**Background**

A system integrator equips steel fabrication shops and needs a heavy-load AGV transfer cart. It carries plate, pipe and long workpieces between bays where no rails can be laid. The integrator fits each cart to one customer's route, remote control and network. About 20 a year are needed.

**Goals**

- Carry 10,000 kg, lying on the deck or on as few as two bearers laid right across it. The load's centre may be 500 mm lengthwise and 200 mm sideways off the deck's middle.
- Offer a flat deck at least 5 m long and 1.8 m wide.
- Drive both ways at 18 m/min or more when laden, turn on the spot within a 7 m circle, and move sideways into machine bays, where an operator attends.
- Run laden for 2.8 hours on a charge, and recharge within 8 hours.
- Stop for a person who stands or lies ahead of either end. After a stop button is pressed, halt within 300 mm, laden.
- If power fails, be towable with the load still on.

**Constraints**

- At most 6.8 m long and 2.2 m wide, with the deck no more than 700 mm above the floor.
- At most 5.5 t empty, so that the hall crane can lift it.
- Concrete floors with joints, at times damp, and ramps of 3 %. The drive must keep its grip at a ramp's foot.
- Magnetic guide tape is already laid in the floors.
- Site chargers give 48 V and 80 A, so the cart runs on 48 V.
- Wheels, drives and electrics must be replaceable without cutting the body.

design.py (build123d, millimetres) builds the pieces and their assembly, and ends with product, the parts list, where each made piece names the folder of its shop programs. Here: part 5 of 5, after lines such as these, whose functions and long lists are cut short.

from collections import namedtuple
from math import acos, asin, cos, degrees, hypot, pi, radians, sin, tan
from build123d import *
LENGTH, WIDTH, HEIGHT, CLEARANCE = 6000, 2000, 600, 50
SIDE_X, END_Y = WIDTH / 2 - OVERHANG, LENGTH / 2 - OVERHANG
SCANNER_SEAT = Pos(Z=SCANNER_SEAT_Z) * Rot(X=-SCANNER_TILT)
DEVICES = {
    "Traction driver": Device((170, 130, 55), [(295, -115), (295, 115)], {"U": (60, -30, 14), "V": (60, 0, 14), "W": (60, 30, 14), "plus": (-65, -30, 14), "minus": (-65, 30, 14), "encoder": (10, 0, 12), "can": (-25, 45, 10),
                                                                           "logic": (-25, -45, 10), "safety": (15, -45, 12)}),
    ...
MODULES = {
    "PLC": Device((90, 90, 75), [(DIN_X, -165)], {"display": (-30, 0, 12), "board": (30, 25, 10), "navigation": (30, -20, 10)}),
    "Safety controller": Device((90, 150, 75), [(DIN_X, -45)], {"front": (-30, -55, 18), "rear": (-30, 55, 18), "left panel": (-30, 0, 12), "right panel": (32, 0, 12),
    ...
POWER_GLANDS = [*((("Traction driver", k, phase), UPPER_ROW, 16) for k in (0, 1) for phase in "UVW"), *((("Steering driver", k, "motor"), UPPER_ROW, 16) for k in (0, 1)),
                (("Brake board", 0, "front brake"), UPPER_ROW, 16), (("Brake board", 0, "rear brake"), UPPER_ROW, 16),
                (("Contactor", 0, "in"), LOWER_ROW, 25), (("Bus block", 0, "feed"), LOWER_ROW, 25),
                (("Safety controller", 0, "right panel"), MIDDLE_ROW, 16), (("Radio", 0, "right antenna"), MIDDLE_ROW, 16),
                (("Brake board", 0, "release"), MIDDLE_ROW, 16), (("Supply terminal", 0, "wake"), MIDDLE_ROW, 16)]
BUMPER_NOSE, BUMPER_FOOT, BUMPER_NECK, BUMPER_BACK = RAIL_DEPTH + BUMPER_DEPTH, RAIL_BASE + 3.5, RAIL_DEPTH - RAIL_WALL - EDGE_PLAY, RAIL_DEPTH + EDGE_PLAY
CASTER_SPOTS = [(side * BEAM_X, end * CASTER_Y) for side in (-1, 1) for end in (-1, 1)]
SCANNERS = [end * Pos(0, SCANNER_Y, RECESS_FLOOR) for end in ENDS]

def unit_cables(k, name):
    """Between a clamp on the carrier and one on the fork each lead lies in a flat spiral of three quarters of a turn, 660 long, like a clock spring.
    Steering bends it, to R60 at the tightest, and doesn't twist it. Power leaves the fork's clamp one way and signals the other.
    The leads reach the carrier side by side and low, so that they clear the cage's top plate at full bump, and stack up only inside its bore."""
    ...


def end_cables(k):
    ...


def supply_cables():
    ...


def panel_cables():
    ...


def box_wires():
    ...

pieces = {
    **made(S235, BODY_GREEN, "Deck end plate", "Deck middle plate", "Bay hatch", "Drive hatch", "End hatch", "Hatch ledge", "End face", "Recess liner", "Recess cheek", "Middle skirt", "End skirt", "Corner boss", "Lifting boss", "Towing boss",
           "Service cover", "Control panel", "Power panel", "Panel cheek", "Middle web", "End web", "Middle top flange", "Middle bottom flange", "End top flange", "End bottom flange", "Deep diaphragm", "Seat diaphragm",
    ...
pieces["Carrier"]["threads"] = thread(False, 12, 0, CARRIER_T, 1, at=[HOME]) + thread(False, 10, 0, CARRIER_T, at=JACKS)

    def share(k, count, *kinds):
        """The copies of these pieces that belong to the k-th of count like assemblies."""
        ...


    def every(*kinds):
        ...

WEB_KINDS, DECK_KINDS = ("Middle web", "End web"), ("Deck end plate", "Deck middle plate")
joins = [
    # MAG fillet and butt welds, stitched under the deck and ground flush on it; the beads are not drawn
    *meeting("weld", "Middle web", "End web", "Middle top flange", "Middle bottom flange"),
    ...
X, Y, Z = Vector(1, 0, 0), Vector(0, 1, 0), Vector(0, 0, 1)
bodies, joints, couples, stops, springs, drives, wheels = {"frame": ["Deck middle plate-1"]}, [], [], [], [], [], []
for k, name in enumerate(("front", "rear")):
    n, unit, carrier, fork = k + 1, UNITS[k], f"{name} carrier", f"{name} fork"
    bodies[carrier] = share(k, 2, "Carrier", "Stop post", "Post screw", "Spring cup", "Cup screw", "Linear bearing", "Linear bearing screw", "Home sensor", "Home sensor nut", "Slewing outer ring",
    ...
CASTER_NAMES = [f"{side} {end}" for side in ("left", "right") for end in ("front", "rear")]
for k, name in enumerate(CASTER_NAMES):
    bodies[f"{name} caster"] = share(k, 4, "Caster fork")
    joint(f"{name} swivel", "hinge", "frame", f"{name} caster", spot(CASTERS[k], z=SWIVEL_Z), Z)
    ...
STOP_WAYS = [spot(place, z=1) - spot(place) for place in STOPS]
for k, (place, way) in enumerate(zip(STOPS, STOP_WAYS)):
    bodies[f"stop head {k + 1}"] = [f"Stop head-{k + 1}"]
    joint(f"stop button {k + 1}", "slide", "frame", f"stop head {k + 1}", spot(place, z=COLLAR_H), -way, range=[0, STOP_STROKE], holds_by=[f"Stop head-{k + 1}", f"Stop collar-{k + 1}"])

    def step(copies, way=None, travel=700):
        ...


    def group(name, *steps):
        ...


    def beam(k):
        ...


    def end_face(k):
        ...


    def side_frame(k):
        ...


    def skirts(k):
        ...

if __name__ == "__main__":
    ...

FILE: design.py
    def drive_unit(k):
        mine, n = lambda *kinds: share(k, 2, *kinds), k + 1
        (outer_cone, inner_cone), (outer_cup, inner_cup) = mine("Wheel bearing cone"), mine("Wheel bearing cup")
        return [
            group(f"wheel {n}", step(mine("Wheel hub")), step(mine("Tyre band", "Drive tyre"), -X), step([inner_cone, inner_cup], X), step(mine("Cone spacer"), -X), step(mine("Bearing shim"), -X),
                  step([outer_cone, outer_cup], -X), step(mine("Wheel seal"), X), step(mine("Spindle"), X), step(mine("Wheel nut"), -X)),
            group(f"cap {n}", step(mine("Drive cap")), step(mine("Cap seal"), X), step(mine("Cap plug"), -X)),
            # The cups have 0.3 of play in the carrier; their screws are drawn tight once the rods are in and the carrier slides freely
            group(f"carrier {n}", step(mine("Carrier")), step(mine("Stop post"), -Z), step(mine("Post screw"), -Z), step(mine("Spring cup", "Jack stud"), Z), step(mine("Cup screw", "Stud nut"), Z),
                  step(mine("Linear bearing"), -Z), step(mine("Linear bearing screw"), -Z)),
            group(f"cage top {n}", step(mine("Cage top plate")), step(mine("Cage dowel"), Z), step(mine("Jack lug", "Buffer"), -Z), step(mine("Lug screw"), -Z)),
            group(f"bracket {n}", step(mine("Wheel bracket")), step(mine("Bracket dowel"), Z)),
            # Each ring lies on a block under its dowel as that is pressed in, so the balls carry none of the force
            group(f"slewing ring {n}", step(mine("Slewing inner ring", "Slewing outer ring")), step(mine("Turntable dowel"), -Z), step(mine("Carrier dowel"), Z)),
            group(f"drive unit {n}", step(mine("Turntable")), step(mine("Slot grommet"), Z), step([f"@bracket {n}"], -Z),
                  step(mine("Fork screw", "Cable mast"), Z), step(mine("Mast screw"), Z),
                  step([f"@wheel {n}"], -X), step(mine("Traction reducer", "Traction output", "Traction input"), X), step(mine("Spindle screw"), X),
                  step([f"@cap {n}"], -X), step(mine("Cap screw"), -X), step(mine("Traction motor", "Traction rotor"), X), step(mine("Motor screw"), X),
                  step(mine("Brake", "Brake disc"), X), step(mine("Brake screw"), X), step(mine("Encoder", "Encoder hub"), X), step(mine("Encoder screw"), X),
                  step(mine("Steering reducer", "Steering output", "Steering input"), -Z), step(mine("Steering reducer screw"), -Z), {"put": mine("Pinion key"), "path": [[10, 0, 0], [0, 0, 60]]},
                  step(mine("Steering servo", "Steering rotor"), -Z), step(mine("Servo screw"), -Z), step([f"@slewing ring {n}"], Z), step(mine("Inner ring screw"), Z),
                  step(mine("Pinion"), Z), step(mine("Pinion washer"), Z), step(mine("Pinion bolt"), Z), step(mine("Pinion guard"), -X), step(mine("Guard screw"), -X),
                  step([f"@carrier {n}"], Z), step(mine("Outer ring screw"), Z), step(mine("Home sensor"), Z), step(mine("Home sensor nut"), Z),
                  step(mine("Carrier clamp", "Fork clamp"), Z), step(mine("Carrier clamp screw", "Fork clamp screw"), Z),
                  step(mine("Guide rod"), Z), step(mine("Cage bottom plate"), -Z), step(mine("Rod washer")[4:], -Z), step(mine("Rod screw")[4:], -Z),
                  # The cage is closed, and opened, under a press: at full droop its springs still push 11 kN
                  step(mine("Spring"), Z), step([f"@cage top {n}"], Z), step(mine("Rod washer")[:4], Z), step(mine("Rod screw")[:4], Z), step(mine("Jack nut"), Z)),
            step([f"@drive unit {n}"], -Z), step(mine("Cage screw"), -Z), step(mine("Stay shim"), -Z),
            *[step(share(4 * k + side, 8, "Stay bolt"), way, 40) for side, way in enumerate((X, Y, -X, -Y))]]

    def caster(k):
        return [step(share(k, 4, "Caster shim"), -Z), step(share(k, 4, "Caster plate", "Caster fork", "Caster core", "Caster tyre"), -Z), step(share(k, 4, "Caster bolt"), -Z)]

    def hatches(name, plugs):
        return [one for n, (plate, seal) in enumerate(zip(every(f"{name} hatch"), every(f"{name} hatch seal")))
                for one in (group(f"sealed {plate}", step([plate]), step([seal], Z), step(share(plugs + n, 6, "Hatch plug"), Z)), step([f"@sealed {plate}"], Z))]

    def end_fittings(k):
        mine, out, n = lambda *kinds: share(k, 2, *kinds), Y * (2 * k - 1), k + 1
        along, axis = X * (2 * k - 1), Plane(SCANNERS[k] * SCANNER_SEAT).z_dir
        return [step(mine("Grommet")[:1], out, 200), step(mine("Grommet")[1:], -out, 60),
                group(f"scanner {n}", step(mine("Scanner foot")), step(mine("Scanner base", "Scanner head"), axis), step(mine("Scanner screw"), -axis)), step([f"@scanner {n}"], out), step(mine("Foot bolt"), Z, 60),
                step(mine("Bumper rail"), out), step(mine("Rail screw"), out), step(mine("Bumper"), along, 1800), step(mine("Switch strip"), -along, 1800),
                step(mine("Edge bushing"), -out, 60), step(mine("Bumper cap"), out),  # the strip's plug is fed through the end face with the bumper slid back by the notch
                step(mine("Alarm"), along), step(mine("Alarm nut"), -along, 60),
                step(mine("Junction box", "Static strap"), -out, 100), step(mine("Strap washer"), -out, 100), step(mine("Junction screw", "Strap screw"), -out, 100),
                *[step(mine(kind), out, 100) for kind in ("Guide bracket", "Bracket screw", "Guide sensor", "Sensor screw")]]

    def stop_button(k):
        mine, out = lambda *kinds: share(k, 4, *kinds), STOP_WAYS[k]
        return [step(mine("Stop disc"), out), step(mine("Stop collar", "Stop head"), out), step(mine("Stop nut"), -out, 60), step(mine("Stop box"), -out, 50), step(mine("Stop box screw"), out)]

    POWER_SMALL, POWER_LARGE = [sum(size == thread for *_, size in POWER_GLANDS) for thread in (16, 25)]
    # The frame is welded and fitted with its wheels upside down, then turned; the steps give the ways as it stands
    order = [
        beam(0), beam(1), step(["@beam 1"]), step(every("Cross member"), X), step(["@beam 2"], X), step(every("Drive pad"), Z), step(every("Box tray", "Battery tray"), -Z),
        step(every("Tray rib", "Cable loop", "Gear plate", "Guide hanger", "Cage stay"), -Z), step(every("Battery nut"), -Z), *side_frame(0), *side_frame(1),
        step(["Deck middle plate-1"], Z), step(["Deck middle plate-2"], Z), step(every("Deck end plate"), Z), step(every("Lifting boss"), Z), step(every("Corner boss", "Hatch ledge"), -Z),
        *end_face(0), *end_face(1), *skirts(0), *skirts(1),
        *drive_unit(0), *drive_unit(1), *[one for k in range(4) for one in caster(k)],
        group("chassis", step(every("Chassis plate")), step(every(*DEVICES, "Device rail", "Board post"), Z), step(every("Device screw", "Device rail screw", "Brake board"), Z), step(every("Board screw"), Z),
              *[step(every(module), Y) for module in MODULES]),
        group("box", step(every("Box shell")), step(every("Lid nut"), -Z, 40), step(every("Power wall"), X), step(every("Signal wall"), -X), step(every("Small gland")[:POWER_SMALL] + every("Large gland")[:POWER_LARGE], X),
              step(every("Small gland")[POWER_SMALL:] + every("Large gland")[POWER_LARGE:] + every("Breather"), -X), step(every("Chassis spacer"), Z), step(["@chassis"], Z)),
        group("lid", step(every("Box lid")), step(every("Lid gasket"), -Z), step(every("Lid spacer"), -Z)),
        step(["@box"], Z), step(every("Chassis screw"), Z), step(["@lid"], Z), step(every("Lid screw"), Z),
        step(every("Main fuse"), Z), step(every("Fuse screw"), Z), step(every("Battery"), Z), step(every("Battery bolt"), Z),
        *end_fittings(0), *end_fittings(1), *[one for k in range(4) for one in stop_button(k)],
        group("controls", step(every("Control panel")), step(share(0, 2, "Panel cheek"), -X), step(every("Display nut"), X),
              step(every("Display", "Key switch", "Reset button", "Pendant socket") + share(0, 2, "Antenna", "Side stop"), -X), step(every("Panel nut")[:-3], X), step(every("Display screw"), -X)),
        group("power", step(every("Power panel")), step(share(1, 2, "Panel cheek"), X), step(every("Power panel nut"), -X), step(every("Isolator", "Charge socket", "Release socket") + share(1, 2, "Antenna", "Side stop"), X),
              step(every("Panel nut")[-3:] + every("Charge contactor", "Wake converter"), -X), step(every("Power panel screw", "Contactor screw"), X), step(every("Contactor nut"), -X)),
        step(["@controls"], -X), step(["@power"], X), *[step(share(k, 2, kind), X * (2 * k - 1)) for k in (0, 1) for kind in ("Service cover", "Cover screw")],
        *hatches("Bay", 0), *hatches("Drive", 2), *hatches("End", 4), step(every("Hatch screw"), Z), step(every("Corner eye", "Lifting eye"), Z),
    ]

    def steered(front, rear, swivels):
        return {"front steering": front, "rear steering": rear, **{f"{name} swivel": angle for name, angle in zip(CASTER_NAMES, swivels)}}

    PAYLOAD = 10000
    SPIN = [degrees(acos(x / hypot(x, y))) * (1 if y > 0 else -1) for x, y in CASTER_SPOTS]
    product = {
        "name": "AGV-10T trackless transfer cart",
        "yearly": 20,
        "pieces": pieces, "bodies": bodies, "joins": joins, "joints": joints, "couples": couples, "stops": stops, "springs": springs, "drives": drives, "order": order,
        "bends": [[buffer, f"Carrier-{k + 1}"] for k in (0, 1) for buffer in share(k, 2, "Buffer")],
        "rolls": {"along": [0, -1, 0], "wheels": wheels},
        "tools": [{"on": "Deck middle plate-1", "at": [0, 0, HEIGHT], "payload_kg": PAYLOAD}],  # the load lies on the whole deck
        "carries": [{"on": every(*DECK_KINDS, "Bay hatch", "Drive hatch", "End hatch"), "newtons": 9.81 * PAYLOAD}],

        # 48 V rail, 125 A rated and 330 A peak: battery, 250 A fuse, isolator, two contactors in series (the precharge resistor bridges the second), fuse block; back by the bus block; 50 mm2 (red and black).
        #   Traction motors: each its own 80 A fuse and driver, 62 A, 125 A peak, on three 16 mm2 phases (orange); the encoder returns to that driver (green).
        #   Steering servos: each its own 25 A fuse and driver, 20 A, 40 A peak, on 3 x 2.5 mm2 (orange); the absolute encoder returns to that driver (green).
        #   Charging, 80 A on two 25 mm2 cores (red and black): charge socket, charge contactor, the battery's fused charge port. The charge manager reads the battery over CAN (violet).
        #     The socket's pilot contact goes to the safety controller, which bars travel and only then closes the charge contactor: with no plug in, the socket is dead.
        #     The wake converter lies across the socket's two poles, on the charger's side of that contactor, and feeds the supply terminal's second inlet (grey). So the charger alone
        #     starts the controls and closes the contactor, with the key off, the isolator open, or the battery flat and cut off by its protection board.
        # 24 V rail, 12 A: converter, fed ahead of the contactors through the 10 A control fuse and switched by the key on its enable input (red), so that a parked cart draws 1 mA;
        #   to the supply terminal, the rail bus (PLC, safety controller, charge manager, radio), the navigation controller, the brake board and the logic of all four drivers (grey).
        #   So alarms, encoders and CAN live through a stop, and the precharge resistor feeds nothing but capacitors.
        #   Brakes, 1 A each: brake board, the safety controller's relay contacts (yellow), the board's switches, black leads; the board's 51 V clamps let them close in 40 ms. Alarms: brake board, trunk, junction box. Display: PLC (violet).
        #   Towing, 24 V 2 A from the tow truck or a hand battery: a lead with a hold-to-run button goes into the release socket on the power panel, and its black cable feeds the brake board's
        #     own fuse and diodes, which open both brakes with the load on and the cart dead. A bridge in that plug tells the safety controller, which bars the drives.
        #   Stop buttons, safety edges, scanners and home sensors: junction box, then one 19-core trunk from each end to the safety controller (yellow).
        #   Key, reset, pendant and the two side stop buttons, pilot contact, release bridge and charge contactor's coil: grey panel cables to the safety controller.
        #   Guide sensors: their own leads to the navigation controller's third CAN bus; the drivers take their orders on the other two (violet). Wi-Fi and remote: an antenna on each side, coax, radio, Ethernet.
        #   Each driver's yellow lead brings its encoder's signal to the safety controller and takes back two channels of safe torque off. With a wheel steered over 20 degrees, or a scanner muted
        #     for docking, that controller allows 0.1 m/s at most, and sideways only while the pendant's enabling button is held: the scanners watch only the ends.
        #     In turns it allows 0.17 m/s with a wheel steered over 10 degrees, and 0.055 over 35, so that the corners swing out at 0.1 at most.
        #   A scanner trip is a ramp by the motors, 180 mm from 0.34 m/s, and the brakes close at rest. The next 1300 mm are run at 0.1 m/s, since what tripped it may now lie under the scan plane.
        #   A stop button, an edge or overspeed takes the torque off and drops the brake supply and both contactors. Laden, that is 65 mm from full speed on a dry level floor and 140 down a damp 2 degree ramp;
        #     from 0.1 m/s it is 15 mm at worst, within the edge's 16 of overtravel.
        # The box sheds about 130 W through 1.6 m2 of steel, 15 K over the room, and needs no fan.
        "cables": [*supply_cables(), *box_wires(), *panel_cables(), *unit_cables(0, "front"), *unit_cables(1, "rear"), *end_cables(0), *end_cables(1)],
        "show": [{"move": {"roll": 1500}, "seconds": 1.8},
                 {"move": steered(90, 90, [90] * 4), "seconds": 0.9},
                 {"move": steered(-90, 90, SPIN), "seconds": 1.2},
                 {"move": steered(0, 0, [180] * 4), "seconds": 0.9},
                 {"move": {"roll": 0}, "seconds": 1.8}],
        "spec": {"grams": 4200000, "size": [2 * (END_Y + BUMPER_NOSE), WIDTH, None], "volts": 48, "run_hours": 2.8},
    }
